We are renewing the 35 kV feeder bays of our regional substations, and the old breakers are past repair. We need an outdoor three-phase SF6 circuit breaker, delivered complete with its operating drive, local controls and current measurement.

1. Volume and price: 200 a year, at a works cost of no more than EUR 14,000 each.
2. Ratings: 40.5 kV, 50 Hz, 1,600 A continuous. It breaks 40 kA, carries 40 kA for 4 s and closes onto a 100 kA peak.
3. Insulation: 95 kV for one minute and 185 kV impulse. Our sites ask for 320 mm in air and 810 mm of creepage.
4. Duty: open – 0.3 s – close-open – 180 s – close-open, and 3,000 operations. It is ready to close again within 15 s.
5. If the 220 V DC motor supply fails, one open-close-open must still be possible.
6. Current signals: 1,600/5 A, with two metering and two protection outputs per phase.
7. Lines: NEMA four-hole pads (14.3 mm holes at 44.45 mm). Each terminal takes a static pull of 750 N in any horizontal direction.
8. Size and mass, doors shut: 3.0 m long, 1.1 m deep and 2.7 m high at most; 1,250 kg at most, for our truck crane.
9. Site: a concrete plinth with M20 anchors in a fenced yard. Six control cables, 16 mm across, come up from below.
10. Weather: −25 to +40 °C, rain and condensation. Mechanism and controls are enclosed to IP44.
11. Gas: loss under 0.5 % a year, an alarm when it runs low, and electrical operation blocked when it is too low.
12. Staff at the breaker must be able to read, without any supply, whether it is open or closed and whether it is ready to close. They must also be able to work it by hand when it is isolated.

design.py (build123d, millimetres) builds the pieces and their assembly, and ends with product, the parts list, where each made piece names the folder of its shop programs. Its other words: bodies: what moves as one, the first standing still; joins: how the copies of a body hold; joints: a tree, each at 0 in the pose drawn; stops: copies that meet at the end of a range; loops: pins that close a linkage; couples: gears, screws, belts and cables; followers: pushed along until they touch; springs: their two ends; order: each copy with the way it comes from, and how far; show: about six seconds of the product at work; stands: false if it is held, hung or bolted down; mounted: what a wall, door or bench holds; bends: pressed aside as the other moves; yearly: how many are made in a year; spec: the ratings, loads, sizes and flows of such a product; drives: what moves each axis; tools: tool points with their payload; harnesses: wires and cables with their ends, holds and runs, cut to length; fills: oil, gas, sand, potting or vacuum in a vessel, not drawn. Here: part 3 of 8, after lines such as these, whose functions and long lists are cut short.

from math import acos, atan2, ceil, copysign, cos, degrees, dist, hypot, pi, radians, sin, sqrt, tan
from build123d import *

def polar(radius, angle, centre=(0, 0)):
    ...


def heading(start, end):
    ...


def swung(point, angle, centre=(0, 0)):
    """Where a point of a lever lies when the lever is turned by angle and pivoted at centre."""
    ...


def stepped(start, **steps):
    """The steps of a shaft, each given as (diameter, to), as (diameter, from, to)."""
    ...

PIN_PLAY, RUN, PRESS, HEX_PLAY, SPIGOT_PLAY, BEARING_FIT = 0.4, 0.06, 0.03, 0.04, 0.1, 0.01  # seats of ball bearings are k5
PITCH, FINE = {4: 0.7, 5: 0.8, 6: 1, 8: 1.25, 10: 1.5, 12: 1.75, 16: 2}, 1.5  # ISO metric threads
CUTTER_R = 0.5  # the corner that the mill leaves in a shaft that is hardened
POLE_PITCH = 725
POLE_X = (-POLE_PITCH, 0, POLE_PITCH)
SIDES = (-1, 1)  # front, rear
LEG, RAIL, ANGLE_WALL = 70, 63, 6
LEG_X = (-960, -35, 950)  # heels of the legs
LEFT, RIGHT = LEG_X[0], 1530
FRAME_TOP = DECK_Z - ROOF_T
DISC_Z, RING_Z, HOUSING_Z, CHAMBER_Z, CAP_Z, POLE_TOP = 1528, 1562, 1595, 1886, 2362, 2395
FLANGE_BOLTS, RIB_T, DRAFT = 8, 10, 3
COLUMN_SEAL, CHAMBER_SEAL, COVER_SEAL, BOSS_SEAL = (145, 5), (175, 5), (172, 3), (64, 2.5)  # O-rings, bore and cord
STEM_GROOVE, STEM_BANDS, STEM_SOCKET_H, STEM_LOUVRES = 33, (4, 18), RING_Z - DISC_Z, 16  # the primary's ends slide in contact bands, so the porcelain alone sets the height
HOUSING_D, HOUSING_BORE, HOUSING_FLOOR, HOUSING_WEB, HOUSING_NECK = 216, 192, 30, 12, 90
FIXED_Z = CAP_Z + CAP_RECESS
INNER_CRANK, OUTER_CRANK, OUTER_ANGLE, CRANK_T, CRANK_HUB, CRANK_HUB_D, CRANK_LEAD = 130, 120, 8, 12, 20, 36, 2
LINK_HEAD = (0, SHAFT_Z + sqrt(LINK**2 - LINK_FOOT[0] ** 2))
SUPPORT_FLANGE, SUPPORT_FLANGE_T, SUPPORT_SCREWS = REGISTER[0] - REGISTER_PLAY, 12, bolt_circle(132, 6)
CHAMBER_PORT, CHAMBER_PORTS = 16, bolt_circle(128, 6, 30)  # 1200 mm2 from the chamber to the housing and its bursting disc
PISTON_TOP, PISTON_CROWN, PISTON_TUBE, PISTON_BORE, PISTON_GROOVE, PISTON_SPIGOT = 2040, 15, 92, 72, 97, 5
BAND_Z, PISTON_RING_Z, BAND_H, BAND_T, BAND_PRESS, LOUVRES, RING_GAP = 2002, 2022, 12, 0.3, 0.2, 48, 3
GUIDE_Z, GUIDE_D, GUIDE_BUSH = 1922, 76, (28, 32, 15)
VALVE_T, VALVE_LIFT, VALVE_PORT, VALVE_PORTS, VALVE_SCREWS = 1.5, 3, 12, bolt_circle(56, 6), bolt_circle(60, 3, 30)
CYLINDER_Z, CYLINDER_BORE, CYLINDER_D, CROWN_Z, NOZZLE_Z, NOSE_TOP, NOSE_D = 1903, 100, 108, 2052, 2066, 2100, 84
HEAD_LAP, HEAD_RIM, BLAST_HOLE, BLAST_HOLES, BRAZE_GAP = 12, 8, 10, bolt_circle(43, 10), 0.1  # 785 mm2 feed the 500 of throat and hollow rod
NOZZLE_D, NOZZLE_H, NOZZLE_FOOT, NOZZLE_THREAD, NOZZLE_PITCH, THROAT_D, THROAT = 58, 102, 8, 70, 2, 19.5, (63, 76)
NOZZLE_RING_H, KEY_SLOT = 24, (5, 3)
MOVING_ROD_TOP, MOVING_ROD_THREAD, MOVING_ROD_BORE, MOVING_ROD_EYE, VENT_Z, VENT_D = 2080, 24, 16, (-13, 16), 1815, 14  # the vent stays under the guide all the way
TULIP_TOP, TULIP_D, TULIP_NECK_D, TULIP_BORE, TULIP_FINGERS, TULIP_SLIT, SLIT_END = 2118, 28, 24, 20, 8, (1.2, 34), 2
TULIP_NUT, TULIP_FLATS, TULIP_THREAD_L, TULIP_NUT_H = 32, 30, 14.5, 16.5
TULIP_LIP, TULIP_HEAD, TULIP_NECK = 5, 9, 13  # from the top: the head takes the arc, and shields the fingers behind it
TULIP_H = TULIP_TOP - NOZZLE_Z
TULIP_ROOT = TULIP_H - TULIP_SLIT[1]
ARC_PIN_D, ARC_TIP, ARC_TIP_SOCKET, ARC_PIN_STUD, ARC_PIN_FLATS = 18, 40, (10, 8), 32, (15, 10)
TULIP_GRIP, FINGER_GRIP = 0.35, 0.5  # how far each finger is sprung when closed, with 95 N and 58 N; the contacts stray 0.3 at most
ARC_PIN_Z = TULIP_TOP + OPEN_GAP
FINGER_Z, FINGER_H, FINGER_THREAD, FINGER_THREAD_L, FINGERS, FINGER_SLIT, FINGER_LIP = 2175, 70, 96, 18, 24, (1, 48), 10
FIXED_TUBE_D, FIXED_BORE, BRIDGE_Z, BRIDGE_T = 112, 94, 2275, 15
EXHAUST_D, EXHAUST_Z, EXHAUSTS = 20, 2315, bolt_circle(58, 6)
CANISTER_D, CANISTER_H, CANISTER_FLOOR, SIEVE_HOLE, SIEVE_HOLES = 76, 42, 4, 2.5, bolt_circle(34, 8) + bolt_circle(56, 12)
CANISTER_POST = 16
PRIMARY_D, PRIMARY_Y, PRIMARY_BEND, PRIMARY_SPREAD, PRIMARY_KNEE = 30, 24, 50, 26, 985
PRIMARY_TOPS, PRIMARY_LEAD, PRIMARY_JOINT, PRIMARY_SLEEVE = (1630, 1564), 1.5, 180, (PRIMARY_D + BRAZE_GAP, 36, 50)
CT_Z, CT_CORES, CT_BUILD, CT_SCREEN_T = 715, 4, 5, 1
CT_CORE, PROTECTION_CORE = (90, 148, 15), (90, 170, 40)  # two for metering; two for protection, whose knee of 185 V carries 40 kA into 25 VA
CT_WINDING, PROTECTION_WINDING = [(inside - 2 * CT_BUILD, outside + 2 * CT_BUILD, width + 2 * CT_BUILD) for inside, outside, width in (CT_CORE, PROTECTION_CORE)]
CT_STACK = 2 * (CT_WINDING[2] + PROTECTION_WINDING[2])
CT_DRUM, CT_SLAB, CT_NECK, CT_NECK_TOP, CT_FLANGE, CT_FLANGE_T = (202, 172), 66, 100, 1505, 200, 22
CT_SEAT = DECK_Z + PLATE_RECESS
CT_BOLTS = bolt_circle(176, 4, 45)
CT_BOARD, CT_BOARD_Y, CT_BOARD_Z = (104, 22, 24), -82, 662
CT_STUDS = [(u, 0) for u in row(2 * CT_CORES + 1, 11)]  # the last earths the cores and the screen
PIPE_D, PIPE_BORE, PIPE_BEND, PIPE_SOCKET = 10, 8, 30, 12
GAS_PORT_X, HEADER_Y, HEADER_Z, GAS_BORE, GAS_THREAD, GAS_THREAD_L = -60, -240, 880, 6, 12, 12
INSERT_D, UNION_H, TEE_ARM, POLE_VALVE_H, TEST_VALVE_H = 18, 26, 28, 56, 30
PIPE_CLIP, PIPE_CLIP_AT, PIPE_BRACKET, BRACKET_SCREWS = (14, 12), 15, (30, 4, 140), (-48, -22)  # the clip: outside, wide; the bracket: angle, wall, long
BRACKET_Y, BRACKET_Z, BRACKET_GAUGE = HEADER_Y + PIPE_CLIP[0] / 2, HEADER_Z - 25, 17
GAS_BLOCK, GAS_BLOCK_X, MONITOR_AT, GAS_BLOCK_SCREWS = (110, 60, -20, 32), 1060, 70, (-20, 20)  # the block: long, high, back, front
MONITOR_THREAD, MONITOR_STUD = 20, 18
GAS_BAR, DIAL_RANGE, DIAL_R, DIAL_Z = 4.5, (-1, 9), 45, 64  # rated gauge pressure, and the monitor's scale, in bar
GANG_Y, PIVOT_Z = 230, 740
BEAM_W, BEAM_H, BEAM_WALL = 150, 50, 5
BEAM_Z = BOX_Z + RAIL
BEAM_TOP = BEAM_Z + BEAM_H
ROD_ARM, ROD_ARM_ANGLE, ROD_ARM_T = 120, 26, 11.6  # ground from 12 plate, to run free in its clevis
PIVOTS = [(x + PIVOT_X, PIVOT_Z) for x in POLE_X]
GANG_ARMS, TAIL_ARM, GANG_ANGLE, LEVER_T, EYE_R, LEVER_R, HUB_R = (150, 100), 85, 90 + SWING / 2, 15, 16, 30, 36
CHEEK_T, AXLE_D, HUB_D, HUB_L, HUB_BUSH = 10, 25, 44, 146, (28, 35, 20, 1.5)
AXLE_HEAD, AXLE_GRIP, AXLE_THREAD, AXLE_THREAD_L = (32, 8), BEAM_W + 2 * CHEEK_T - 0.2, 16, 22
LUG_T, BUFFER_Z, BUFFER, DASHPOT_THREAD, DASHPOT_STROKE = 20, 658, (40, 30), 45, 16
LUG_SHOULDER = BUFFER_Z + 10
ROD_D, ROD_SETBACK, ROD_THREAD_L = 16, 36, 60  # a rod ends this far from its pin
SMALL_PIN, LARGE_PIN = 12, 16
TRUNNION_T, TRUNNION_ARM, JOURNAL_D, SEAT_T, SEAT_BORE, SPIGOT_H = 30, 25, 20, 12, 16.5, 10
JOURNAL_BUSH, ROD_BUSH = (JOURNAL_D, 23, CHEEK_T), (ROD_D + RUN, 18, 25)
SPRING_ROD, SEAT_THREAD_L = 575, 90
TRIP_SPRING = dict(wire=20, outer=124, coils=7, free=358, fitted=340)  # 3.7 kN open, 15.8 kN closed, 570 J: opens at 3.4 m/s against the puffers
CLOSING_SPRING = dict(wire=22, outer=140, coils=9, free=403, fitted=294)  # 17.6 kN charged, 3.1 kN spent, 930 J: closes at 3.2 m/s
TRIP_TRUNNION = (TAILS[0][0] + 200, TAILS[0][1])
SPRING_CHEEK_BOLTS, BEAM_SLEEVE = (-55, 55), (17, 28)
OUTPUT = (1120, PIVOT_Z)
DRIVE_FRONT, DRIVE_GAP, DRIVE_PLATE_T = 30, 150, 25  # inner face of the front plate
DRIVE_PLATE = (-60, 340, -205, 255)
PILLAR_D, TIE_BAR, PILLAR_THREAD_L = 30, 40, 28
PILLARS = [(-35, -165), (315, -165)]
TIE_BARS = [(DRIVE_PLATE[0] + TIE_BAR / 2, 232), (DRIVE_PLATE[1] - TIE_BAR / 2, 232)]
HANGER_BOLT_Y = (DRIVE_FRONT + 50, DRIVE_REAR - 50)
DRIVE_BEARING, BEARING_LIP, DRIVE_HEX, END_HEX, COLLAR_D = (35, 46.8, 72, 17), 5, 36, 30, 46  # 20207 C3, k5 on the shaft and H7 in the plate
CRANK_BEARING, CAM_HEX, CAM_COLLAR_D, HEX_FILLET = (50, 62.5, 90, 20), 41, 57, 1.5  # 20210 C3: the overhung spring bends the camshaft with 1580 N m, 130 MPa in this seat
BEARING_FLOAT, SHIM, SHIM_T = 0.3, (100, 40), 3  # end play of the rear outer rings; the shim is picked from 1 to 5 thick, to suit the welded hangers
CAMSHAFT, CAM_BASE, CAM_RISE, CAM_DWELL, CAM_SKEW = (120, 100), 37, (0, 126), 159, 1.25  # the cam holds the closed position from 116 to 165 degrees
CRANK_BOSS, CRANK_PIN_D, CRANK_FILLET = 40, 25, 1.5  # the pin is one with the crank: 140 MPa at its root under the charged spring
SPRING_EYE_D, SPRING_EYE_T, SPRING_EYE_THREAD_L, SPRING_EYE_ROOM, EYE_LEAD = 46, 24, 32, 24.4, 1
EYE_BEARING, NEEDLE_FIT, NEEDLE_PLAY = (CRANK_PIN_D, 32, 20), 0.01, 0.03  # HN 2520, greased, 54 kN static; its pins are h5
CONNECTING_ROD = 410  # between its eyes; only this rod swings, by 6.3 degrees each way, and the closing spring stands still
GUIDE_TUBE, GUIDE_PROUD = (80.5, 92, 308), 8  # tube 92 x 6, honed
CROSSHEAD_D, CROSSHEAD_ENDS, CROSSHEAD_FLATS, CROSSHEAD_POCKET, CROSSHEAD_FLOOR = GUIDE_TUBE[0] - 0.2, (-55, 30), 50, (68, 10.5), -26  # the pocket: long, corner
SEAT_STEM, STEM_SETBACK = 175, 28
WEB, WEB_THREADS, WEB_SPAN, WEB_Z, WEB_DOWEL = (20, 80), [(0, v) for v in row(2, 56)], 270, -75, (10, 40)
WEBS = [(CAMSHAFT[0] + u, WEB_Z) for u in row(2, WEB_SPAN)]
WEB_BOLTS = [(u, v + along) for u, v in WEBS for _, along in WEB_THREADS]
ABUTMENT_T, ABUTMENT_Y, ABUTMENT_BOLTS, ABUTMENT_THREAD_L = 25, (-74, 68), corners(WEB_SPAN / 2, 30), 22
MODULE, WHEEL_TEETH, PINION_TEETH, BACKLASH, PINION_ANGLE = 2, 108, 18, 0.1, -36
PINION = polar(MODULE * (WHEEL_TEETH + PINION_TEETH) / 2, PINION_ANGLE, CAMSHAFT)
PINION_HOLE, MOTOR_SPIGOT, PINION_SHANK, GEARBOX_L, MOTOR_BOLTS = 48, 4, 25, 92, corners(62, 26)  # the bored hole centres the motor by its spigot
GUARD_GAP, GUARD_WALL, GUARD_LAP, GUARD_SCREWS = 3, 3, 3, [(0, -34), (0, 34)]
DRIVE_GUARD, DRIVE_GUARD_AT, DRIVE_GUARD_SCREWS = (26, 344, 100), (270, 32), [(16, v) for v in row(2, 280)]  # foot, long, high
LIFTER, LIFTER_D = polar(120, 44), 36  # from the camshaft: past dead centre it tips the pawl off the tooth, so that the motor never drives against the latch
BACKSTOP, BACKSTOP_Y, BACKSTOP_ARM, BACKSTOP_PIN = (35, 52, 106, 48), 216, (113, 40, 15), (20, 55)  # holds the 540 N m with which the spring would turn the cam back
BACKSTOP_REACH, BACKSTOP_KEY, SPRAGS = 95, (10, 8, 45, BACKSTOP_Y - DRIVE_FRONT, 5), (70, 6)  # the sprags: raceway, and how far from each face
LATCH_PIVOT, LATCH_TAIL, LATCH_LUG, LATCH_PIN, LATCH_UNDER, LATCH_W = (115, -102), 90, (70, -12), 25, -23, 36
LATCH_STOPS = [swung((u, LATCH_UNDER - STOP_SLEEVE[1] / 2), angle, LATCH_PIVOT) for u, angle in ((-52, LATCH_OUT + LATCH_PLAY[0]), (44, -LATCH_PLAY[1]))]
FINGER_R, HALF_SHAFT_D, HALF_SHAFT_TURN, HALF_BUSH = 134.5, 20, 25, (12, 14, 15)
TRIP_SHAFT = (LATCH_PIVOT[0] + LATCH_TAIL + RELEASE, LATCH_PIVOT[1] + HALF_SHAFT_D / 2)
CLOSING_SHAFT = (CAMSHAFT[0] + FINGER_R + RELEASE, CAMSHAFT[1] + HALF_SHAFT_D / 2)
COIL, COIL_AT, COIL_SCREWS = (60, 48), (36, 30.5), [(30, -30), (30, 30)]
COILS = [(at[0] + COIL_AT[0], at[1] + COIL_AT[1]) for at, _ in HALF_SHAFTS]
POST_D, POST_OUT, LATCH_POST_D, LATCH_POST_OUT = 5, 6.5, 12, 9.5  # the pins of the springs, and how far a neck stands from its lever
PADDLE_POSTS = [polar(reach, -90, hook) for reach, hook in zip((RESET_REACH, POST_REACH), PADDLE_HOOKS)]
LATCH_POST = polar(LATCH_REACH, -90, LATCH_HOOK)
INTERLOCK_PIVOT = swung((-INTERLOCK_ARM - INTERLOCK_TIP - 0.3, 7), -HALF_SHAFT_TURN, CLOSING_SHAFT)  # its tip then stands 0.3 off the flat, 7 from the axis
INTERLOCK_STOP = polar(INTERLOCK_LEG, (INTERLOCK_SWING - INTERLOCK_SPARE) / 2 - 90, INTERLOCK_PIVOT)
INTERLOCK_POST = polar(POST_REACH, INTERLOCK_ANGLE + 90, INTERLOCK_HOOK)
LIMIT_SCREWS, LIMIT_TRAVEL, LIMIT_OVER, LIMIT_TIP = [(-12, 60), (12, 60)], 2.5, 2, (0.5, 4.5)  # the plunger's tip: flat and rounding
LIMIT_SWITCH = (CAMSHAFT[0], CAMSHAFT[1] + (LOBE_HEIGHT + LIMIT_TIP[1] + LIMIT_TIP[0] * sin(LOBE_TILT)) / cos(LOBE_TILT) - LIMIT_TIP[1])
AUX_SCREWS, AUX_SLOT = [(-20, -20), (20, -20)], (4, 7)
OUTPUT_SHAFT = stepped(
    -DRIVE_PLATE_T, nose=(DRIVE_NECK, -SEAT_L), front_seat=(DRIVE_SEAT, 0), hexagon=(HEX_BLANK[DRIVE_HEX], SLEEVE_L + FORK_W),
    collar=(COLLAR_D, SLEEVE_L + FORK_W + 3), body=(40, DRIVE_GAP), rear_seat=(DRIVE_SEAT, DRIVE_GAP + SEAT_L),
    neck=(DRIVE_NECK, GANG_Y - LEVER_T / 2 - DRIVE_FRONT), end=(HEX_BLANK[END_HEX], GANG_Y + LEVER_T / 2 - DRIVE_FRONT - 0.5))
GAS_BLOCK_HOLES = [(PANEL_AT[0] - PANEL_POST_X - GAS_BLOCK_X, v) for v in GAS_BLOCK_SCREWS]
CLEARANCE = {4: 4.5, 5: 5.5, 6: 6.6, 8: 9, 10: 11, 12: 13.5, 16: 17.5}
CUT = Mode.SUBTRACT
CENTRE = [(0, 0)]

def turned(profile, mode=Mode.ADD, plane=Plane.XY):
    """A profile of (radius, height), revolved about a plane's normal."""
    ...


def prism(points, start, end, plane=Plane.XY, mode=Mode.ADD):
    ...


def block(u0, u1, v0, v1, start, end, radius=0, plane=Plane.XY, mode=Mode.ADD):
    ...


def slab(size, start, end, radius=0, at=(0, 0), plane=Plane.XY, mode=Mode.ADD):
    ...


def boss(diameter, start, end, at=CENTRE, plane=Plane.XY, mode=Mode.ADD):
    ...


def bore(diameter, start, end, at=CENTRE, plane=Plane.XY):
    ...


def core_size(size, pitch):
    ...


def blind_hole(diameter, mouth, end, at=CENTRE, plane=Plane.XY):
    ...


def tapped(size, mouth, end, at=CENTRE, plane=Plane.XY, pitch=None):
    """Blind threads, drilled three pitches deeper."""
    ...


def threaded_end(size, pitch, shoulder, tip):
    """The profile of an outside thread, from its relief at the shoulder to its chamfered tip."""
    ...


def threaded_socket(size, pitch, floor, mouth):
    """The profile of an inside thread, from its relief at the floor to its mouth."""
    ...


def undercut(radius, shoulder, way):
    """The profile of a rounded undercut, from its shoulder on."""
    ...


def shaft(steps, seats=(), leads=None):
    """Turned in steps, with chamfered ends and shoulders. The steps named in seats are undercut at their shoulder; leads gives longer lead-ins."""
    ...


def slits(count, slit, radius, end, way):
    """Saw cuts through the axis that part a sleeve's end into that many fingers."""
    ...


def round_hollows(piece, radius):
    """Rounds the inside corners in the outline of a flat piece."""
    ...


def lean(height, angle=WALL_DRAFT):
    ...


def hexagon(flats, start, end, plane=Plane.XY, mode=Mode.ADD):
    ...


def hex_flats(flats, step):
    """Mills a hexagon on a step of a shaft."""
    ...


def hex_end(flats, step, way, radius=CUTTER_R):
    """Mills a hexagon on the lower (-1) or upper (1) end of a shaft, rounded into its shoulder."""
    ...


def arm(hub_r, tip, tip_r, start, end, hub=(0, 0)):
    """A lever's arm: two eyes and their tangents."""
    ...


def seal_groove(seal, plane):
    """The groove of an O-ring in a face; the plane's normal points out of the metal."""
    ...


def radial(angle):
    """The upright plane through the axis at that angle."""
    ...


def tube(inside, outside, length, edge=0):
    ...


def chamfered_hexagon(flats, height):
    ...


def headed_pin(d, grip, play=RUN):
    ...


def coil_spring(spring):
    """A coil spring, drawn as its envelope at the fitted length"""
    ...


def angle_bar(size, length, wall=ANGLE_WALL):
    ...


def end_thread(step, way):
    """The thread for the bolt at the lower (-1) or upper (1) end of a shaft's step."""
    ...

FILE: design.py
# ---------------------------------------------------------------- Poles: the interrupter
def make_piston():
    """The fixed piston on its tube; it carries the current from the contact band down to the housing, whose neck centres it."""
    top, head, stem, groove = PISTON_TOP - CHAMBER_Z, CYLINDER_BORE / 2 - 0.5, PISTON_TUBE / 2, PISTON_GROOVE / 2
    guide, skirt, crown = GUIDE_Z - CHAMBER_Z, BAND_Z - CHAMBER_Z - 6, top - PISTON_CROWN
    rim, spigot, seat = SUPPORT_FLANGE / 2, (HOUSING_NECK - SPIGOT_PLAY) / 2, GUIDE_D / 2
    outside = [(spigot - 1, -PISTON_SPIGOT), (spigot, 1 - PISTON_SPIGOT), (spigot, 0), (rim, 0), (rim, SUPPORT_FLANGE_T, 2), (stem, SUPPORT_FLANGE_T, 2),
               (stem, skirt - 10), (head, skirt)]
    for z in (BAND_Z - CHAMBER_Z, PISTON_RING_Z - CHAMBER_Z):
        outside += [(head, z), (groove, z), (groove, z + BAND_H), (head, z + BAND_H)]
    inside = [(PISTON_BORE / 2, crown, 1), (PISTON_BORE / 2, guide + GUIDE_BUSH[2]), (seat, guide + GUIDE_BUSH[2]), (seat, guide), (seat + 0.5, guide - 2),
              (seat + 0.5, -PISTON_SPIGOT)]
    with BuildPart() as piece:
        turned([*outside, (head, top, 1), (0, top), (0, crown), *inside])
        bore(GUIDE_BUSH[1], crown, top)
        bore(VALVE_PORT, crown, top, VALVE_PORTS)
        bore(4, crown, top, VALVE_SCREWS)
        bore(CLEARANCE[8], 0, SUPPORT_FLANGE_T, SUPPORT_SCREWS)
        bore(CHAMBER_PORT, 0, SUPPORT_FLANGE_T, CHAMBER_PORTS)
    return piece.part


def make_rod_guide():
    with BuildPart() as piece:
        boss(GUIDE_D + 2 * PRESS, 0, GUIDE_BUSH[2])
        chamfer(piece.edges().filter_by(GeomType.CIRCLE), 1)
        bore(GUIDE_BUSH[1], 0, GUIDE_BUSH[2])
        bore(VALVE_PORT, 0, GUIDE_BUSH[2], VALVE_PORTS)
    return piece.part


def louvred_band(foot, crown, louvres):
    """A slit ring of arched louvres; foot and crown are its inner radii at the edges and in the middle."""
    arch, reach = [(foot, 0), (foot, 1.5), (crown, BAND_H / 2 - 1), (crown, BAND_H / 2 + 1), (foot, BAND_H - 1.5), (foot, BAND_H)], 2 * foot
    with BuildPart() as piece:
        turned(arch + [(r + BAND_T, z) for r, z in reversed(arch)])
        for k in range(louvres // 2):
            block(-reach, reach, 1.5, BAND_H - 1.5, -0.3, 0.3, plane=radial(360 * k / louvres), mode=CUT)
        block(0, reach, -0.5, 0.5, 0, BAND_H, mode=CUT)
    return piece.part


def make_contact_band():
    """Its edges lie in the piston's groove, and its crowns press on the cylinder."""
    return louvred_band(PISTON_GROOVE / 2, (CYLINDER_BORE + RUN) / 2 - BAND_T + BAND_PRESS, LOUVRES)


def make_stem_band():
    return louvred_band(STEM_GROOVE / 2 - BAND_T, PRIMARY_D / 2 - BAND_PRESS, STEM_LOUVRES)


def make_piston_ring():
    with BuildPart() as piece:
        boss(CYLINDER_BORE, 0, BAND_H)
        bore(PISTON_GROOVE, 0, BAND_H)
        block(0, CYLINDER_BORE, -RING_GAP / 2, RING_GAP / 2, 0, BAND_H, mode=CUT)
    return piece.part


def make_valve_plate():
    with BuildPart() as piece:
        boss(76, 0, VALVE_T)
        bore(38, 0, VALVE_T)
        bore(5.8, 0, VALVE_T, VALVE_SCREWS)
    return piece.part


def make_shoulder_screw(thread, length, shoulder, grip, head, head_h):
    """Z = 0 is the face that the shoulder seats on."""
    with BuildPart() as piece:
        boss(thread, -length, 0)
        boss(shoulder, 0, grip)
        boss(head, grip, grip + head_h)
        hexagon(0.6 * thread, grip + head_h / 3, grip + head_h, mode=CUT)
    return piece.part


def make_moving_rod():
    """Hollow, to vent the arc through the tulip. Z = 0 is its pin eye."""
    shoulder, top, vent = (z - LINK_HEAD[1] for z in (CROWN_Z, MOVING_ROD_TOP, VENT_Z))
    size = GUIDE_BUSH[0]
    with BuildPart() as piece:
        shaft(stepped(MOVING_ROD_EYE[0], rod=(size - RUN, shoulder), stud=(MOVING_ROD_THREAD, top)))
        blind_hole(MOVING_ROD_BORE, top, vent)
        bore(VENT_D, -size, size, [(0, vent)], Plane.XZ)
        for side in SIDES:
            block(-size, size, side * CRANK_T / 2, side * size, *MOVING_ROD_EYE, mode=CUT)
        bore(SMALL_PIN, -size, size, plane=Plane.XZ)
    return piece.part


def make_puffer_cylinder():
    inner, outer, top = (CYLINDER_BORE + RUN) / 2, CYLINDER_D / 2, CROWN_Z + HEAD_LAP - CYLINDER_Z
    with BuildPart() as piece:
        turned([(inner + 1, 0), (outer, 0, 1), (outer, top), (inner + 0.5, top), (inner, top - 0.5), (inner, 3)])
    return piece.part


def make_cylinder_head():
    """Brazed into the cylinder; its nose is the moving main contact, and holds the nozzle."""
    seat, top, shoulder = NOZZLE_Z - CROWN_Z, NOSE_TOP - CROWN_Z, HEAD_LAP + HEAD_RIM
    spigot, rim, nose, socket = (CYLINDER_BORE + RUN - BRAZE_GAP) / 2, CYLINDER_D / 2, NOSE_D / 2, core_size(NOZZLE_THREAD, NOZZLE_PITCH) / 2
    with BuildPart() as piece:
        turned([(0, seat), (socket, seat), (socket, seat + 3), *threaded_socket(NOZZLE_THREAD, NOZZLE_PITCH, seat + 3, top), (nose, top, 5), (nose, shoulder, 2),
                (rim, shoulder, 6), (rim, HEAD_LAP), (spigot, HEAD_LAP), (spigot, 0), (0, 0)])
        bore(MOVING_ROD_THREAD + SPIGOT_PLAY, 0, seat)
        bore(BLAST_HOLE, 0, seat, BLAST_HOLES)
    return piece.part


def make_tulip():
    """The moving arcing contact: a crown of sprung fingers on a nut, which holds the cylinder on its rod."""
    nut, rim, neck, inner, lips = TULIP_NUT / 2, TULIP_D / 2, TULIP_NECK_D / 2, TULIP_BORE / 2, ARC_PIN_D / 2 - TULIP_GRIP
    with BuildPart() as piece:
        turned([(nut, 0), (nut, TULIP_NUT_H - 1), (rim, TULIP_NUT_H + 1, 2), (neck, TULIP_H - TULIP_NECK, 3), (rim, TULIP_H - TULIP_HEAD),
                (rim, TULIP_H, 2), (lips, TULIP_H, 2.5), (lips, TULIP_H - TULIP_LIP), (inner, TULIP_H - TULIP_HEAD), (inner, TULIP_THREAD_L),
                *threaded_socket(MOVING_ROD_THREAD, FINE, TULIP_THREAD_L, 0)])
        for side in SIDES:
            block(-nut, nut, side * TULIP_FLATS / 2, side * nut, 0, TULIP_ROOT, mode=CUT)  # for a tube key
        for k in range(TULIP_FINGERS // 2):  # each slit ends in a drilled hole
            bore(SLIT_END, -nut, nut, [(0, TULIP_ROOT)], radial(360 * k / TULIP_FINGERS))
        slits(TULIP_FINGERS, TULIP_SLIT, TULIP_D, TULIP_H, -1)
    return piece.part


def make_nozzle():
    rim, throat, foot = NOZZLE_D / 2, THROAT_D / 2, core_size(NOZZLE_THREAD, NOZZLE_PITCH) / 2 - SPIGOT_PLAY
    with BuildPart() as piece:
        turned([(27, 0), (foot - 0.5, 0), (foot, 0.5), (foot, NOZZLE_FOOT), (rim, NOZZLE_FOOT), (rim, NOZZLE_H, 3), (21, NOZZLE_H), (throat, THROAT[1], 6),
                (throat, THROAT[0], 4), (21, THROAT[0] - 8, 6), (24, NOZZLE_FOOT)])
    return piece.part


def make_nozzle_ring():
    with BuildPart() as piece:
        add(tube(NOZZLE_D + 0.2, NOZZLE_THREAD, NOZZLE_RING_H, 1.3))
        slab((NOZZLE_THREAD + 2, KEY_SLOT[0]), NOZZLE_RING_H - KEY_SLOT[1], NOZZLE_RING_H, mode=CUT)  # for a tube key
    return piece.part


def make_finger_ring():
    lips, inner, back, free = NOSE_D / 2 - FINGER_GRIP, NOSE_D / 2 + 1, FINGER_THREAD / 2, FINGER_H - FINGER_THREAD_L
    with BuildPart() as piece:
        turned([(lips, 0, 3), (back - 2, 0, 1), (back - 2, free - 2), (back, free), (back, FINGER_H - 1), (back - 1, FINGER_H), (inner, FINGER_H),
                (inner, FINGER_LIP + 3), (lips, FINGER_LIP)])
        slits(FINGERS, FINGER_SLIT, FINGER_THREAD, 0, 1)
    return piece.part


def make_contact_support():
    """Hangs from the cap; its skirt shields the fingers, its bridge carries the arcing pin. Z = 0 is the skirt's rim."""
    top, bridge, outer, rim = FIXED_Z - FINGER_Z, BRIDGE_Z - FINGER_Z, FIXED_TUBE_D / 2, SUPPORT_FLANGE / 2
    thread, under, inner = FINGER_H - FINGER_THREAD_L, top - SUPPORT_FLANGE_T, NOSE_D / 2 + 1
    with BuildPart() as piece:
        turned([(outer - 6, 0, 2.5), (outer, 0, 2.5), (outer, under, 2), (rim, under, 2), (rim, top), (FIXED_BORE / 2, top), (FIXED_BORE / 2, bridge + BRIDGE_T, 2),
                (0, bridge + BRIDGE_T), (0, bridge), (inner, bridge, 2), (inner, FINGER_H), *threaded_socket(FINGER_THREAD, FINE, FINGER_H, thread), (outer - 6, thread - 2)])
        bore(12, bridge, bridge + BRIDGE_T)
        bore(EXHAUST_D, bridge, bridge + BRIDGE_T, EXHAUSTS)
        for at in EXHAUSTS:
            bore(EXHAUST_D, 0, outer, [(0, EXHAUST_Z - FINGER_Z)], radial(heading((0, 0), at) + 90))
        bore(CLEARANCE[8], under, top, SUPPORT_SCREWS)
    return piece.part


def make_arcing_pin():
    """Z = 0 is the shoulder that seats on the bridge."""
    end, r, spigot, (flats, width) = ARC_PIN_Z + ARC_TIP - BRIDGE_Z, ARC_PIN_D / 2, (ARC_TIP_SOCKET[0] - BRAZE_GAP) / 2, ARC_PIN_FLATS
    with BuildPart() as piece:
        turned([(0, end - ARC_TIP_SOCKET[1]), (spigot, end - ARC_TIP_SOCKET[1]), (spigot, end), (r, end), (r, 0), (5.5, 0), (5.5, 2), (6, 2),
                (6, ARC_PIN_STUD - 1.3), (4.7, ARC_PIN_STUD), (0, ARC_PIN_STUD)])
        for side in SIDES:
            block(-r, r, side * flats / 2, side * r, -2 * width, -width, mode=CUT)  # spanner flats
    return piece.part


def make_arcing_tip():
    r = ARC_PIN_D / 2
    with BuildPart() as piece:
        turned([(0, 0), (r, 0, r - 1), (r, ARC_TIP), (0, ARC_TIP)])
        bore(ARC_TIP_SOCKET[0], ARC_TIP - ARC_TIP_SOCKET[1], ARC_TIP)
        chamfer(piece.edges().group_by(Axis.Z)[-1].sort_by(SortBy.RADIUS)[0], 0.5)
    return piece.part


def make_canister():
    """A pierced cup of molecular sieve, drawn up against the cap by one screw through a post."""
    rim = CANISTER_D / 2
    with BuildPart() as piece:
        turned([(0, 0), (rim, 0, 3), (rim, CANISTER_H), (rim - 2, CANISTER_H), (rim - 2, CANISTER_FLOOR, 1), (0, CANISTER_FLOOR)])
        bore(CLEARANCE[8], 0, CANISTER_FLOOR)
        bore(SIEVE_HOLE, 0, CANISTER_FLOOR, SIEVE_HOLES)
    return piece.part


def make_canister_post():
    return tube(CLEARANCE[8], CANISTER_POST, CANISTER_H - CANISTER_FLOOR)


def make_adsorbent():
    hole = CANISTER_POST / 2 + 0.5
    with BuildPart() as piece:
        turned([(hole, 0), (CANISTER_D / 2 - 2.2, 0, 4), (CANISTER_D / 2 - 2.2, CANISTER_H - CANISTER_FLOOR, 4), (hole, CANISTER_H - CANISTER_FLOOR)])
    return piece.part


# ---------------------------------------------------------------- Current transformers and gas pipes
PRIMARY_CORNER = PRIMARY_Y + (PRIMARY_KNEE - CT_Z) * tan(radians(PRIMARY_SPREAD))


JOINT_AT = (PRIMARY_CORNER - PRIMARY_JOINT * tan(radians(PRIMARY_SPREAD)), PRIMARY_JOINT)
JOINT_SLEEVE = Pos(0, *JOINT_AT) * Rot(PRIMARY_SPREAD, 0, 0) * Pos(0, 0, -PRIMARY_SLEEVE[2] / 2)


def primary_rod(y, top, *onward):
    """Copper rod that comes down the column at y and goes on from its knee; the origin is the middle of the cores."""
    with BuildPart() as piece:
        with BuildLine(Plane.YZ):
            FilletPolyline((y, top - CT_Z), (y, PRIMARY_KNEE - CT_Z), *onward, radius=PRIMARY_BEND)
        with BuildSketch(Plane.XY.offset(top - CT_Z)), Locations((0, y)):
            Circle(PRIMARY_D / 2)
        sweep()
        chamfer(piece.faces().filter_by(GeomType.PLANE).edges(), PRIMARY_LEAD)
    return piece.part


def make_primary():
    """Down the column and round into a hook, over which the wound cores are threaded."""
    return primary_rod(-PRIMARY_Y, PRIMARY_TOPS[0], (-PRIMARY_CORNER, 0), (PRIMARY_CORNER, 0), JOINT_AT)


def make_return_leg():
    return primary_rod(PRIMARY_Y, PRIMARY_TOPS[1], JOINT_AT)


def make_primary_sleeve():
    """Closes the loop once the cores are on; it is hard soldered by induction, clear of them."""
    return tube(*PRIMARY_SLEEVE, 1)


def ring_section(size, mode=Mode.ADD, skin=0):
    inside, outside, half = size[0] / 2 - skin, size[1] / 2 + skin, size[2] / 2 + skin
    turned([(inside, -half), (outside, -half), (outside, half), (inside, half)], mode)


def ring_core(size):
    with BuildPart() as piece:
        ring_section(size)
    return piece.part


def secondary(size, core):
    with BuildPart() as piece:
        ring_section(size)
        ring_section(core, CUT)
        bore(3, 0, size[2], [(0, CT_BOARD_Z - CT_Z)])  # for the core's earth lead
    return piece.part


def make_ct_core():
    return ring_core(CT_CORE)


def make_protection_core():
    return ring_core(PROTECTION_CORE)


def make_ct_winding():
    return secondary(CT_WINDING, CT_CORE)


def make_protection_winding():
    return secondary(PROTECTION_WINDING, PROTECTION_CORE)


def core_stack(skin):
    """The four wound cores, with the larger two in the middle."""
    with BuildPart() as piece:
        ring_section((*CT_WINDING[:2], CT_STACK), skin=skin)
        ring_section((*PROTECTION_WINDING[:2], 2 * PROTECTION_WINDING[2]), skin=skin)
    return piece.part


def make_ct_screen():
    """Earthed tape between the primary and the secondaries; its laps are insulated, so that it is no shorted turn."""
    outside, inside = core_stack(CT_SCREEN_T), core_stack(0)
    with BuildPart() as piece:
        add(outside)
        add(inside, mode=CUT)
        bore(8, 0, CT_STACK, [(0, CT_BOARD_Z - CT_Z)])  # for the leads
    return piece.part


def ct_inserts():
    """What the resin is poured round."""
    with BuildPart() as joint:
        shaft(stepped(0, sleeve=PRIMARY_SLEEVE[1:]))
    return {
        "primary": make_primary() + JOINT_SLEEVE * joint.part + make_return_leg(),
        "windings": Rot(90, 0, 0) * core_stack(CT_SCREEN_T),
        "gas_insert": Pos(GAS_PORT_X, 0, CT_SEAT - CT_FLANGE_T - CT_Z) * make_gas_insert(),
        "terminals": Pos(0, CT_BOARD_Y, CT_BOARD_Z - CT_Z) * Rot(90, 0, 0) * make_ct_terminals(),
    }


def make_ct_body():
    deck, cover = CT_SEAT - CT_Z, CT_SLAB / 2
    under = deck - CT_FLANGE_T
    foot = PRIMARY_CORNER + cover / tan(radians(45 - PRIMARY_SPREAD / 2))
    neck = foot - (under + cover) * tan(radians(PRIMARY_SPREAD))
    inserts = ct_inserts()
    with BuildPart() as piece:
        boss(CT_DRUM[0], -CT_DRUM[1] / 2, CT_DRUM[1] / 2, plane=Plane.XZ)
        fillet(piece.edges().filter_by(GeomType.CIRCLE), 12)
        prism([(-neck, under), (-foot, -cover, PRIMARY_BEND + cover), (foot, -cover, PRIMARY_BEND + cover), (neck, under)], -cover, cover, Plane.YZ)
        turned([(0, under), (CT_FLANGE / 2, under), (CT_FLANGE / 2, deck), (CT_NECK / 2, deck), (CT_NECK / 2, CT_NECK_TOP - CT_Z, 8), (0, CT_NECK_TOP - CT_Z)])
        seal_groove(COLUMN_SEAL, Plane.XY.offset(deck))
        bore(CLEARANCE[8], under, deck, CT_BOLTS)
        for insert in inserts.values():
            add(insert, mode=CUT)
        bore(GAS_THREAD + 1, under, deck, [(GAS_PORT_X, 0)])
    return piece.part


def make_ct_terminals():
    with BuildPart() as piece:
        slab(CT_BOARD, 0, CT_BOARD[2])
        boss(10, CT_BOARD_Y + CT_STACK / 2 + CT_SCREEN_T, 0)  # sleeve of the secondary leads
        bore(6, CT_BOARD[2] - 3, CT_BOARD[2], CT_STUDS)
    return piece.part


def make_gas_insert():
    r, core = INSERT_D / 2, core_size(GAS_THREAD, FINE) / 2
    with BuildPart() as piece:
        turned([(GAS_THREAD / 2, 0), (r, 0), (r, 15), (r - 1.5, 15), (r - 1.5, 18), (r, 18), (r, CT_FLANGE_T), (core, CT_FLANGE_T),
                (core, GAS_THREAD_L), (GAS_THREAD / 2, GAS_THREAD_L)])
    return piece.part


def stud_coupling(height):
    boss(GAS_THREAD, -10, 0)
    hexagon(17, 0, 7)
    boss(15, 7, height - 15)
    hexagon(19, height - 15, height)
    bore(GAS_BORE, -10, height)
    bore(PIPE_D, height - PIPE_SOCKET, height)


def make_union():
    with BuildPart() as piece:
        stud_coupling(UNION_H)
    return piece.part


def make_pole_valve():
    """Shuts a pole off from the pipes; it stands open, with its spindle under a cap."""
    with BuildPart() as piece:
        slab((22, 22), 9, 37, 3)
        hexagon(17, 11, 24, Plane.YZ.shift_origin((0, 0, 23)))
        stud_coupling(POLE_VALVE_H)
    return piece.part


def make_test_valve():
    """The monitor's stud holds it open: the monitor comes off for its check without loss of gas."""
    with BuildPart() as piece:
        chamfered_hexagon(32, TEST_VALVE_H)
        boss(MONITOR_THREAD, -MONITOR_STUD, 0)
        bore(MONITOR_THREAD, TEST_VALVE_H - MONITOR_STUD - 2, TEST_VALVE_H)
        bore(GAS_BORE, -MONITOR_STUD, TEST_VALVE_H)
    return piece.part


BRACKET_HOLES, CLIP_THREAD = [(BRACKET_GAUGE, FRAME_TOP + z - BRACKET_Z) for z in BRACKET_SCREWS], (BRACKET_GAUGE, HEADER_Z - PIPE_CLIP_AT - BRACKET_Z)


def make_pipe_bracket():
    size, wall, length = PIPE_BRACKET
    bar = angle_bar(size, length, wall)
    with BuildPart() as piece:
        add(bar)
        bore(CLEARANCE[6], 0, wall, BRACKET_HOLES, Plane.YZ)
        bore(5, -wall, 0, [CLIP_THREAD], Plane.XZ)
    return piece.part


def make_pipe_clip():
    """The pipe runs along X; the origin is under its screw."""
    outside, width = PIPE_CLIP
    with BuildPart() as piece:
        block(-width / 2, width / 2, -6, PIPE_CLIP_AT + 1, 0, 2)
        boss(outside + 0.2, -width / 2, width / 2, [(PIPE_CLIP_AT, outside / 2)], Plane.YZ)
        split(bisect_by=Plane.XY)
        bore(PIPE_D, -width, width, [(PIPE_CLIP_AT, outside / 2)], Plane.YZ)
        bore(CLEARANCE[5], 0, 2)
    return piece.part


def make_pipe_fitting(angles):
    """A cutting-ring elbow or tee with an arm at each angle."""
    with BuildPart() as piece:
        slab((18, 18), -9, 9, 1)
        for angle in angles:
            boss(15, 9, TEE_ARM, plane=radial(angle + 90))
            hexagon(19, TEE_ARM - 15, TEE_ARM, radial(angle + 90))
        for angle in angles:
            bore(*((PIPE_BORE - 1, 0) if angle == 90 else (PIPE_BORE, -5)), TEE_ARM, plane=radial(angle + 90))
            bore(PIPE_D, TEE_ARM - PIPE_SOCKET, TEE_ARM, plane=radial(angle + 90))
    return piece.part


PIPE_START = TEE_ARM - PIPE_SOCKET
PIPE_RISE = CT_SEAT - CT_FLANGE_T - POLE_VALVE_H + PIPE_SOCKET - HEADER_Z


def make_pole_pipe():
    with BuildPart() as piece:
        with BuildLine(Plane.YZ):
            FilletPolyline((0, PIPE_RISE), (0, 0), (HEADER_Y + PIPE_START, 0), radius=PIPE_BEND)
        with BuildSketch(Plane.XY.offset(PIPE_RISE)):
            Circle(PIPE_D / 2)
            Circle(PIPE_BORE / 2, mode=CUT)
        sweep()
    return piece.part


def make_header_pipe():
    return tube(PIPE_BORE, PIPE_D, POLE_PITCH - 2 * PIPE_START)


def make_monitor_pipe():
    return tube(PIPE_BORE, PIPE_D, GAS_BLOCK_X - UNION_H + PIPE_SOCKET - (POLE_X[2] + GAS_PORT_X + PIPE_START))


def make_gas_block():
    """Pipe at the left, density monitor in front, fill valve at the right; Z points to the front."""
    length, height, back, face = GAS_BLOCK
    with BuildPart() as piece:
        block(0, length, -height / 2, height / 2, back, face)
        bore(PIPE_BORE, 0, length, plane=Plane.YZ)
        tapped(GAS_THREAD, 0, GAS_THREAD_L, plane=Plane.YZ, pitch=FINE)
        tapped(GAS_THREAD, length, length - GAS_THREAD_L, plane=Plane.YZ, pitch=FINE)
        tapped(MONITOR_THREAD, face, face - MONITOR_STUD - 2, [(MONITOR_AT, 0)], pitch=FINE)
        bore(GAS_BORE - 1, 0, face, [(MONITOR_AT, 0)])
        bore(CLEARANCE[6], back, face, GAS_BLOCK_HOLES)
    return piece.part


def make_density_monitor():
    with BuildPart() as piece:
        turned([(0, -MONITOR_STUD), (MONITOR_THREAD / 2, -MONITOR_STUD), (MONITOR_THREAD / 2, 16), (48, 16, 4), (48, 62), (51, 62), (51, 76, 2),
                (DIAL_R, 76), (DIAL_R, DIAL_Z), (0, DIAL_Z)])
        hexagon(27, 0, 16)
        block(40, 50, -18, 18, 22, 56)
        bore(4, -MONITOR_STUD, 10)
    return piece.part


def dial_way(bar):
    """A plane whose u points to that pressure on the scale."""
    (low, high), sweep = DIAL_RANGE, 270
    return Plane.XY.rotated((0, 0, 90 + sweep / 2 - sweep * (bar - low) / (high - low))).offset(DIAL_Z)


def make_monitor_dial():
    with BuildPart() as piece:
        boss(2 * DIAL_R, DIAL_Z, DIAL_Z + 1)
        for halves in range(2 * DIAL_RANGE[0], 2 * DIAL_RANGE[1] + 1):
            block(DIAL_R - (8 if halves % 2 else 12), DIAL_R - 3, -0.5, 0.5, 0.5, 1, plane=dial_way(halves / 2), mode=CUT)
    return piece.part

def make_monitor_needle():
    with BuildPart() as piece:
        prism([(-12, -2.5), (DIAL_R - 8, -0.5), (DIAL_R - 8, 0.5), (-12, 2.5)], 3, 4, dial_way(GAS_BAR))
        boss(9, 1, 5, plane=dial_way(GAS_BAR))
    return piece.part


def make_monitor_glass():
    with BuildPart() as piece:
        boss(2 * DIAL_R, DIAL_Z + 8, DIAL_Z + 11)
    return piece.part


def make_monitor_socket():
    with BuildPart() as piece:
        block(50, 78, -18, 18, 22, 56, 3)
    return piece.part


def make_fill_valve():
    with BuildPart() as piece:
        turned([(0, -10), (GAS_THREAD / 2, -10), (GAS_THREAD / 2, 10), (13, 10), (13, 22), (16, 22), (16, 44, 2), (0, 44)])
        hexagon(27, 0, 12)
        bore(GAS_BORE, -10, 10)
    return piece.part


# ---------------------------------------------------------------- Linkage in the base
def make_beam():
    length = LEG_X[2] + ANGLE_WALL - LEFT
    with BuildPart() as piece:
        slab((BEAM_W, BEAM_H), 0, length, 2 * BEAM_WALL, plane=Plane.YZ)
        slab((BEAM_W - 2 * BEAM_WALL, BEAM_H - 2 * BEAM_WALL), 0, length, BEAM_WALL, plane=Plane.YZ, mode=CUT)
        bore(BEAM_SLEEVE[1], -BEAM_W, BEAM_W, [(TRIP_TRUNNION[0] - LEFT + u, 0) for u in SPRING_CHEEK_BOLTS], Plane.XZ)
    return piece.part


def make_crank_cheek():
    """Stands beside the beam; its shoulders hold the lugs. The origin is its bore."""
    half = [(100, BEAM_Z - PIVOT_Z, 3), (100, LUG_SHOULDER - PIVOT_Z, 3), (45, LUG_SHOULDER - PIVOT_Z, 15), (26, 28, 20)]
    with BuildPart() as piece:
        prism(half + [(-u, *rest) for u, *rest in reversed(half)], 0, CHEEK_T)
        bore(AXLE_D, 0, CHEEK_T)
    return piece.part


def make_spring_cheek():
    foot = BEAM_Z - TRIP_TRUNNION[1]
    half = [(80, foot, 3), (80, foot + BEAM_H, 20), (20, 28, 20)]
    with BuildPart() as piece:
        prism(half + [(-u, *rest) for u, *rest in reversed(half)], 0, CHEEK_T)
        bore(JOURNAL_BUSH[1], 0, CHEEK_T)
        bore(CLEARANCE[16], 0, CHEEK_T, [(u, foot + BEAM_H / 2) for u in SPRING_CHEEK_BOLTS])
    return piece.part


def make_beam_sleeve():
    """Keeps a cheek bolt from crushing the beam."""
    return tube(*BEAM_SLEEVE, BEAM_W)


def lug(thread, top):
    half = [(BEAM_W / 2, BEAM_TOP - BUFFER_Z), (BEAM_W / 2, LUG_SHOULDER - BUFFER_Z), (28, top, 15)]
    with BuildPart() as piece:
        prism(half + [(-u, *rest) for u, *rest in reversed(half)], 0, LUG_T)
        bore(thread, 0, LUG_T)
    return piece.part


def make_dashpot_lug():
    return lug(DASHPOT_THREAD, 40)


def make_stop_lug():
    return lug(12, 26)


def make_dashpot():
    """Z = 0 is the face of its button when that is pushed home."""
    with BuildPart() as piece:
        boss(DASHPOT_THREAD, 12, 115)
        bore(10 + RUN, 12, 30)
        bore(20, 30, 36 + DASHPOT_STROKE)
    return piece.part


def make_dashpot_plunger():
    with BuildPart() as piece:
        turned([(0, 0), (12.5, 0, 2), (12.5, 12), (5, 12), (5, 30 + DASHPOT_STROKE), (9.95, 30 + DASHPOT_STROKE), (9.95, 35 + DASHPOT_STROKE), (0, 35 + DASHPOT_STROKE)])
    return piece.part


def make_buffer():
    with BuildPart() as piece:
        turned([(0, -LUG_T), (6, -LUG_T), (6, 0), (BUFFER[0] / 2, 0), (BUFFER[0] / 2, BUFFER[1], 4), (0, BUFFER[1])])
    return piece.part


def make_lever_hub():
    return tube(HUB_BUSH[0], HUB_D, HUB_L, 0.5)


def make_hub_bush():
    outside, collar, length, thick = HUB_BUSH
    with BuildPart() as piece:
        boss(outside + 2 * PRESS, -length, 0)
        boss(collar, 0, thick)
        bore(AXLE_D, -length, thick)
    return piece.part


def make_gang_lever():
    with BuildPart() as piece:
        arm(LEVER_R, (GANG_ARMS[0], 0), EYE_R, -LEVER_T / 2, LEVER_T / 2)
        arm(HUB_R, (-TAIL_ARM, 0), EYE_R, -LEVER_T / 2, LEVER_T / 2)
        round_hollows(piece, 20)
        bore(HUB_D + 0.1, -LEVER_T, LEVER_T)
        bore(LARGE_PIN, -LEVER_T, LEVER_T, [(u, 0) for u in (*GANG_ARMS, -TAIL_ARM)])
    return piece.part


def make_rod_lever():
    with BuildPart() as piece:
        arm(HUB_R, (ROD_ARM, 0), 12, -ROD_ARM_T / 2, ROD_ARM_T / 2)
        bore(HUB_D + 0.1, -CRANK_T, CRANK_T)
        bore(SMALL_PIN, -CRANK_T, CRANK_T, [(ROD_ARM, 0)])
    return piece.part


def make_axle():
    r, end = (AXLE_D - RUN) / 2, -AXLE_GRIP - AXLE_THREAD_L
    with BuildPart() as piece:
        hexagon(AXLE_HEAD[0], 0, AXLE_HEAD[1])
        turned([(0, 1), (r + 1, 1), (r + 1, 0), *undercut(r, 0, -1), (r, 1.5 - AXLE_GRIP), (r - 1, -AXLE_GRIP),
                *threaded_end(AXLE_THREAD, PITCH[AXLE_THREAD], -AXLE_GRIP, end), (0, end)])
    return piece.part


def threaded_rod(length):
    with BuildPart() as piece:
        boss(ROD_D, 0, length)
        chamfer(piece.edges().filter_by(GeomType.CIRCLE), 1)
    return piece.part


def make_gang_rod():
    return threaded_rod(POLE_PITCH - 2 * ROD_SETBACK)


def make_drive_link():
    return threaded_rod(OUTPUT[0] - PIVOTS[2][0] - 2 * ROD_SETBACK)


def make_spring_rod():
    return threaded_rod(SPRING_ROD)


def seat_radii(spring):
    """The rim of a main spring's seat, and the spigot that centres the spring."""
    return spring["outer"] / 2, spring["outer"] / 2 - spring["wire"] - 1


def trunnion_casting():
    half, (rim, spigot) = TRUNNION_T / 2, seat_radii(TRIP_SPRING)
    with BuildPart() as piece:
        turned([(0, -half), (rim, -half), (rim + lean(half, DRAFT), 0, 20), (rim, half), (spigot - 1, half, 2), (spigot - 1 - lean(SPIGOT_H, DRAFT), half + SPIGOT_H, 3),
                (0, half + SPIGOT_H)])
        boss(TRUNNION_ARM, 0.5 - DRIVE_GAP / 2, DRIVE_GAP / 2 - 0.5, plane=Plane.XZ)
        fillet(piece.edges(Select.NEW), 2)
    return piece.part


def make_trunnion():
    """The seat of the trip spring, through which its rod slides; it rocks by 1.3 degrees."""
    casting = trunnion_casting()
    with BuildPart() as piece:
        add(casting)
        boss(JOURNAL_D - RUN, -DRIVE_GAP / 2 - CHEEK_T, DRIVE_GAP / 2 + CHEEK_T, plane=Plane.XZ)
        chamfer([piece.edges().sort_by(Axis.Y)[k] for k in (0, -1)], 1)
        bore(ROD_BUSH[1], -TRUNNION_T, TRUNNION_T)
    return piece.part


def spring_seat(spring):
    rim, spigot = seat_radii(spring)
    with BuildPart() as piece:
        turned([(0, -SPIGOT_H), (spigot, -SPIGOT_H, 2), (spigot, 0), (rim, 0), (rim, SEAT_T, 2), (0, SEAT_T)])
        bore(SEAT_BORE, -SPIGOT_H, SEAT_T)
    return piece.part


def make_spring_seat():
    return spring_seat(TRIP_SPRING)


def make_large_spring_seat():
    return spring_seat(CLOSING_SPRING)


def make_trip_spring():
    return coil_spring(TRIP_SPRING)


def make_closing_spring():
    return coil_spring(CLOSING_SPRING)


# ---------------------------------------------------------------- Spring drive
# Flat pieces have Z toward the front; shafts have Z toward the rear and Z = 0 at the inner face of the front plate.
def shifted(points, by):
    return [(u + by[0], v + by[1]) for u, v in points]


COIL_THREADS = [at for coil in COILS for at in shifted(COIL_SCREWS, coil)]
GUARD_THREADS = [swung(at, PINION_ANGLE, PINION) for at in GUARD_SCREWS]
FRONT_THREADS = shifted(LIMIT_SCREWS, LIMIT_SWITCH) + shifted(DRIVE_GUARD_SCREWS, DRIVE_GUARD_AT)
FRONT_FITS = {LARGE_PIN: LATCH_STOPS + [INTERLOCK_PIVOT], LATCH_POST_D: [LATCH_POST, INTERLOCK_STOP], WEB_DOWEL[0]: WEBS, POST_D: [INTERLOCK_POST]}
REAR_FITS = {BACKSTOP_PIN[0]: [polar(BACKSTOP_REACH, 90, CAMSHAFT)], SMALL_PIN: shifted([LIFTER], CAMSHAFT), POST_D: PADDLE_POSTS}
FRONT_BEARINGS, REAR_BEARINGS = {DRIVE_BEARING: CENTRE, CRANK_BEARING: [CAMSHAFT]}, {DRIVE_BEARING: CENTRE + [CAMSHAFT]}


def drive_plate(way, bearings, fits, end_play=0):
    """What both plates share: Z = 0 is the inner face, and the plate lies toward way."""
    def span(depth):
        return sorted((0, way * depth))

    through = span(DRIVE_PLATE_T)
    block(*DRIVE_PLATE, *through, 10)
    for (_, _, seat, width), places in bearings.items():
        bore(seat - 2 * BEARING_LIP, *through, places)
        bore(seat, *span(width + end_play), places)
    bore(CLEARANCE[12], *through, PILLARS + TIE_BARS)
    bore(LATCH_PIN, *through, [LATCH_PIVOT])
    bore(HALF_BUSH[1], *through, [TRIP_SHAFT, CLOSING_SHAFT])
    for size, places in fits.items():
        bore(size, *through, places)


def make_front_plate():
    with BuildPart() as piece:
        drive_plate(1, FRONT_BEARINGS, FRONT_FITS)
        bore(CLEARANCE[12], 0, DRIVE_PLATE_T, WEB_BOLTS)
        bore(5, 0, DRIVE_PLATE_T, FRONT_THREADS)
    return piece.part


def make_rear_plate():
    with BuildPart() as piece:
        drive_plate(-1, REAR_BEARINGS, REAR_FITS, BEARING_FLOAT)
        bore(PINION_HOLE, -DRIVE_PLATE_T, 0, [PINION])
        bore(8, -DRIVE_PLATE_T, 0, shifted(MOTOR_BOLTS, PINION))
        bore(5, -DRIVE_PLATE_T, 0, COIL_THREADS + GUARD_THREADS)
    return piece.part


def make_hanger_shim():
    with BuildPart() as piece:
        slab(SHIM, 0, SHIM_T, 3)
        bore(CLEARANCE[12], 0, SHIM_T, [(y - DRIVE_FRONT - DRIVE_GAP / 2, 0) for y in HANGER_BOLT_Y])
    return piece.part


def make_outrigger():
    (left, level), (right, _) = WEBS
    low, high = level - WEB[1] / 2 - 6, level + WEB[1] / 2 + 6
    with BuildPart() as piece:
        prism([(left - 25, 35, 10), (left - 25, low, 10), (right + 20, low, 10), (right + 20, high, 10), (35, high, 20), (35, 35, 10)], 0, CHEEK_T)
        bore(CLEARANCE[12], 0, CHEEK_T, WEB_BOLTS + CENTRE)
        bore(CLEARANCE[5], 0, CHEEK_T, AUX_SCREWS)
    return piece.part


def tapped_ends(at=CENTRE):
    tapped(12, 0, PILLAR_THREAD_L, at)
    tapped(12, DRIVE_GAP, DRIVE_GAP - PILLAR_THREAD_L, at)


def make_outrigger_web():
    dowel, length = WEB_DOWEL
    with BuildPart() as piece:
        slab(WEB, 0, DRIVE_GAP)
        tapped_ends(WEB_THREADS)
        bore(dowel, 0, length / 2 + 2)
        blind_hole(dowel - 0.3, 0, length / 2 + 6)
        tapped(10, WEB[1] / 2, WEB[1] / 2 - ABUTMENT_THREAD_L, [(0, DRIVE_GAP / 2 + v) for _, v in ABUTMENT_BOLTS[:2]], Plane.XZ)
    return piece.part


def make_spring_abutment():
    """The fixed seat of the closing spring, which presses it up against the webs."""
    reach = (WEB_SPAN + WEB[0]) / 2 + 10
    with BuildPart() as piece:
        block(-reach, reach, *ABUTMENT_Y, 0, ABUTMENT_T, 8)
        bore(GUIDE_TUBE[1] + 0.2, 0, ABUTMENT_T)
        bore(CLEARANCE[10], 0, ABUTMENT_T, ABUTMENT_BOLTS)
    return piece.part


def make_guide_tube():
    """Guides the closing spring outside and the crosshead inside."""
    return tube(*GUIDE_TUBE)


def crosshead_blank():
    with BuildPart() as piece:
        shaft(stepped(CROSSHEAD_ENDS[0], body=(CROSSHEAD_D, CROSSHEAD_ENDS[1])))
    return piece.part


def make_crosshead():
    """Slides greased in the guide tube, and takes the connecting rod's side thrust of 1.3 kN. The origin is its pin."""
    length, corner = CROSSHEAD_POCKET
    with BuildPart() as piece:
        add(crosshead_blank())
        slab((2 * CROSSHEAD_D, CROSSHEAD_FLATS), *CROSSHEAD_ENDS, mode=Mode.INTERSECT)
        slab((length, SPRING_EYE_ROOM), CROSSHEAD_FLOOR, CROSSHEAD_ENDS[1], corner, mode=CUT)
        bore(CRANK_PIN_D, -CROSSHEAD_D, CROSSHEAD_D, plane=Plane.XZ)
        bore(ROD_D, CROSSHEAD_ENDS[0], CROSSHEAD_FLOOR)
    return piece.part


def make_wrist_pin():
    return headed_pin(CRANK_PIN_D, CROSSHEAD_FLATS, NEEDLE_FIT)


def make_connecting_rod():
    return threaded_rod(CONNECTING_ROD - 2 * ROD_SETBACK)


def make_seat_stem():
    return threaded_rod(SEAT_STEM)


def make_pillar():
    with BuildPart() as piece:
        shaft(stepped(0, body=(PILLAR_D, DRIVE_GAP)))
        tapped_ends()
    return piece.part


def make_tie_bar():
    with BuildPart() as piece:
        slab((TIE_BAR, TIE_BAR), 0, DRIVE_GAP)
        tapped_ends()
        bore(12, -TIE_BAR, TIE_BAR, [(0, y - DRIVE_FRONT) for y in HANGER_BOLT_Y], Plane.YZ)
    return piece.part


def make_output_shaft():
    with BuildPart() as piece:
        shaft(OUTPUT_SHAFT, ["front_seat", "rear_seat"])
        hex_flats(DRIVE_HEX, OUTPUT_SHAFT["hexagon"])
        hex_end(END_HEX, OUTPUT_SHAFT["end"], 1)
        end_thread(OUTPUT_SHAFT["end"], 1)
        slab((COLLAR_D, AUX_SLOT[0]), -DRIVE_PLATE_T, AUX_SLOT[1] - DRIVE_PLATE_T, mode=CUT)  # drives the auxiliary switch
    return piece.part


def parallel_key(size, shaft_d):
    """DIN 6885 A: it lies along Z, on its shaft's side of +X."""
    width, height, length, first, depth = size
    with BuildPart() as piece:
        with BuildSketch(Plane.YZ.offset(shaft_d / 2 - depth)), Locations((0, first + length / 2)):
            SlotOverall(length, width, rotation=90)
        extrude(amount=height)
        fillet(piece.faces().filter_by(Axis.X).edges(), CUTTER_R)
    return piece.part


def make_backstop_key():
    return parallel_key(BACKSTOP_KEY, BACKSTOP[0])
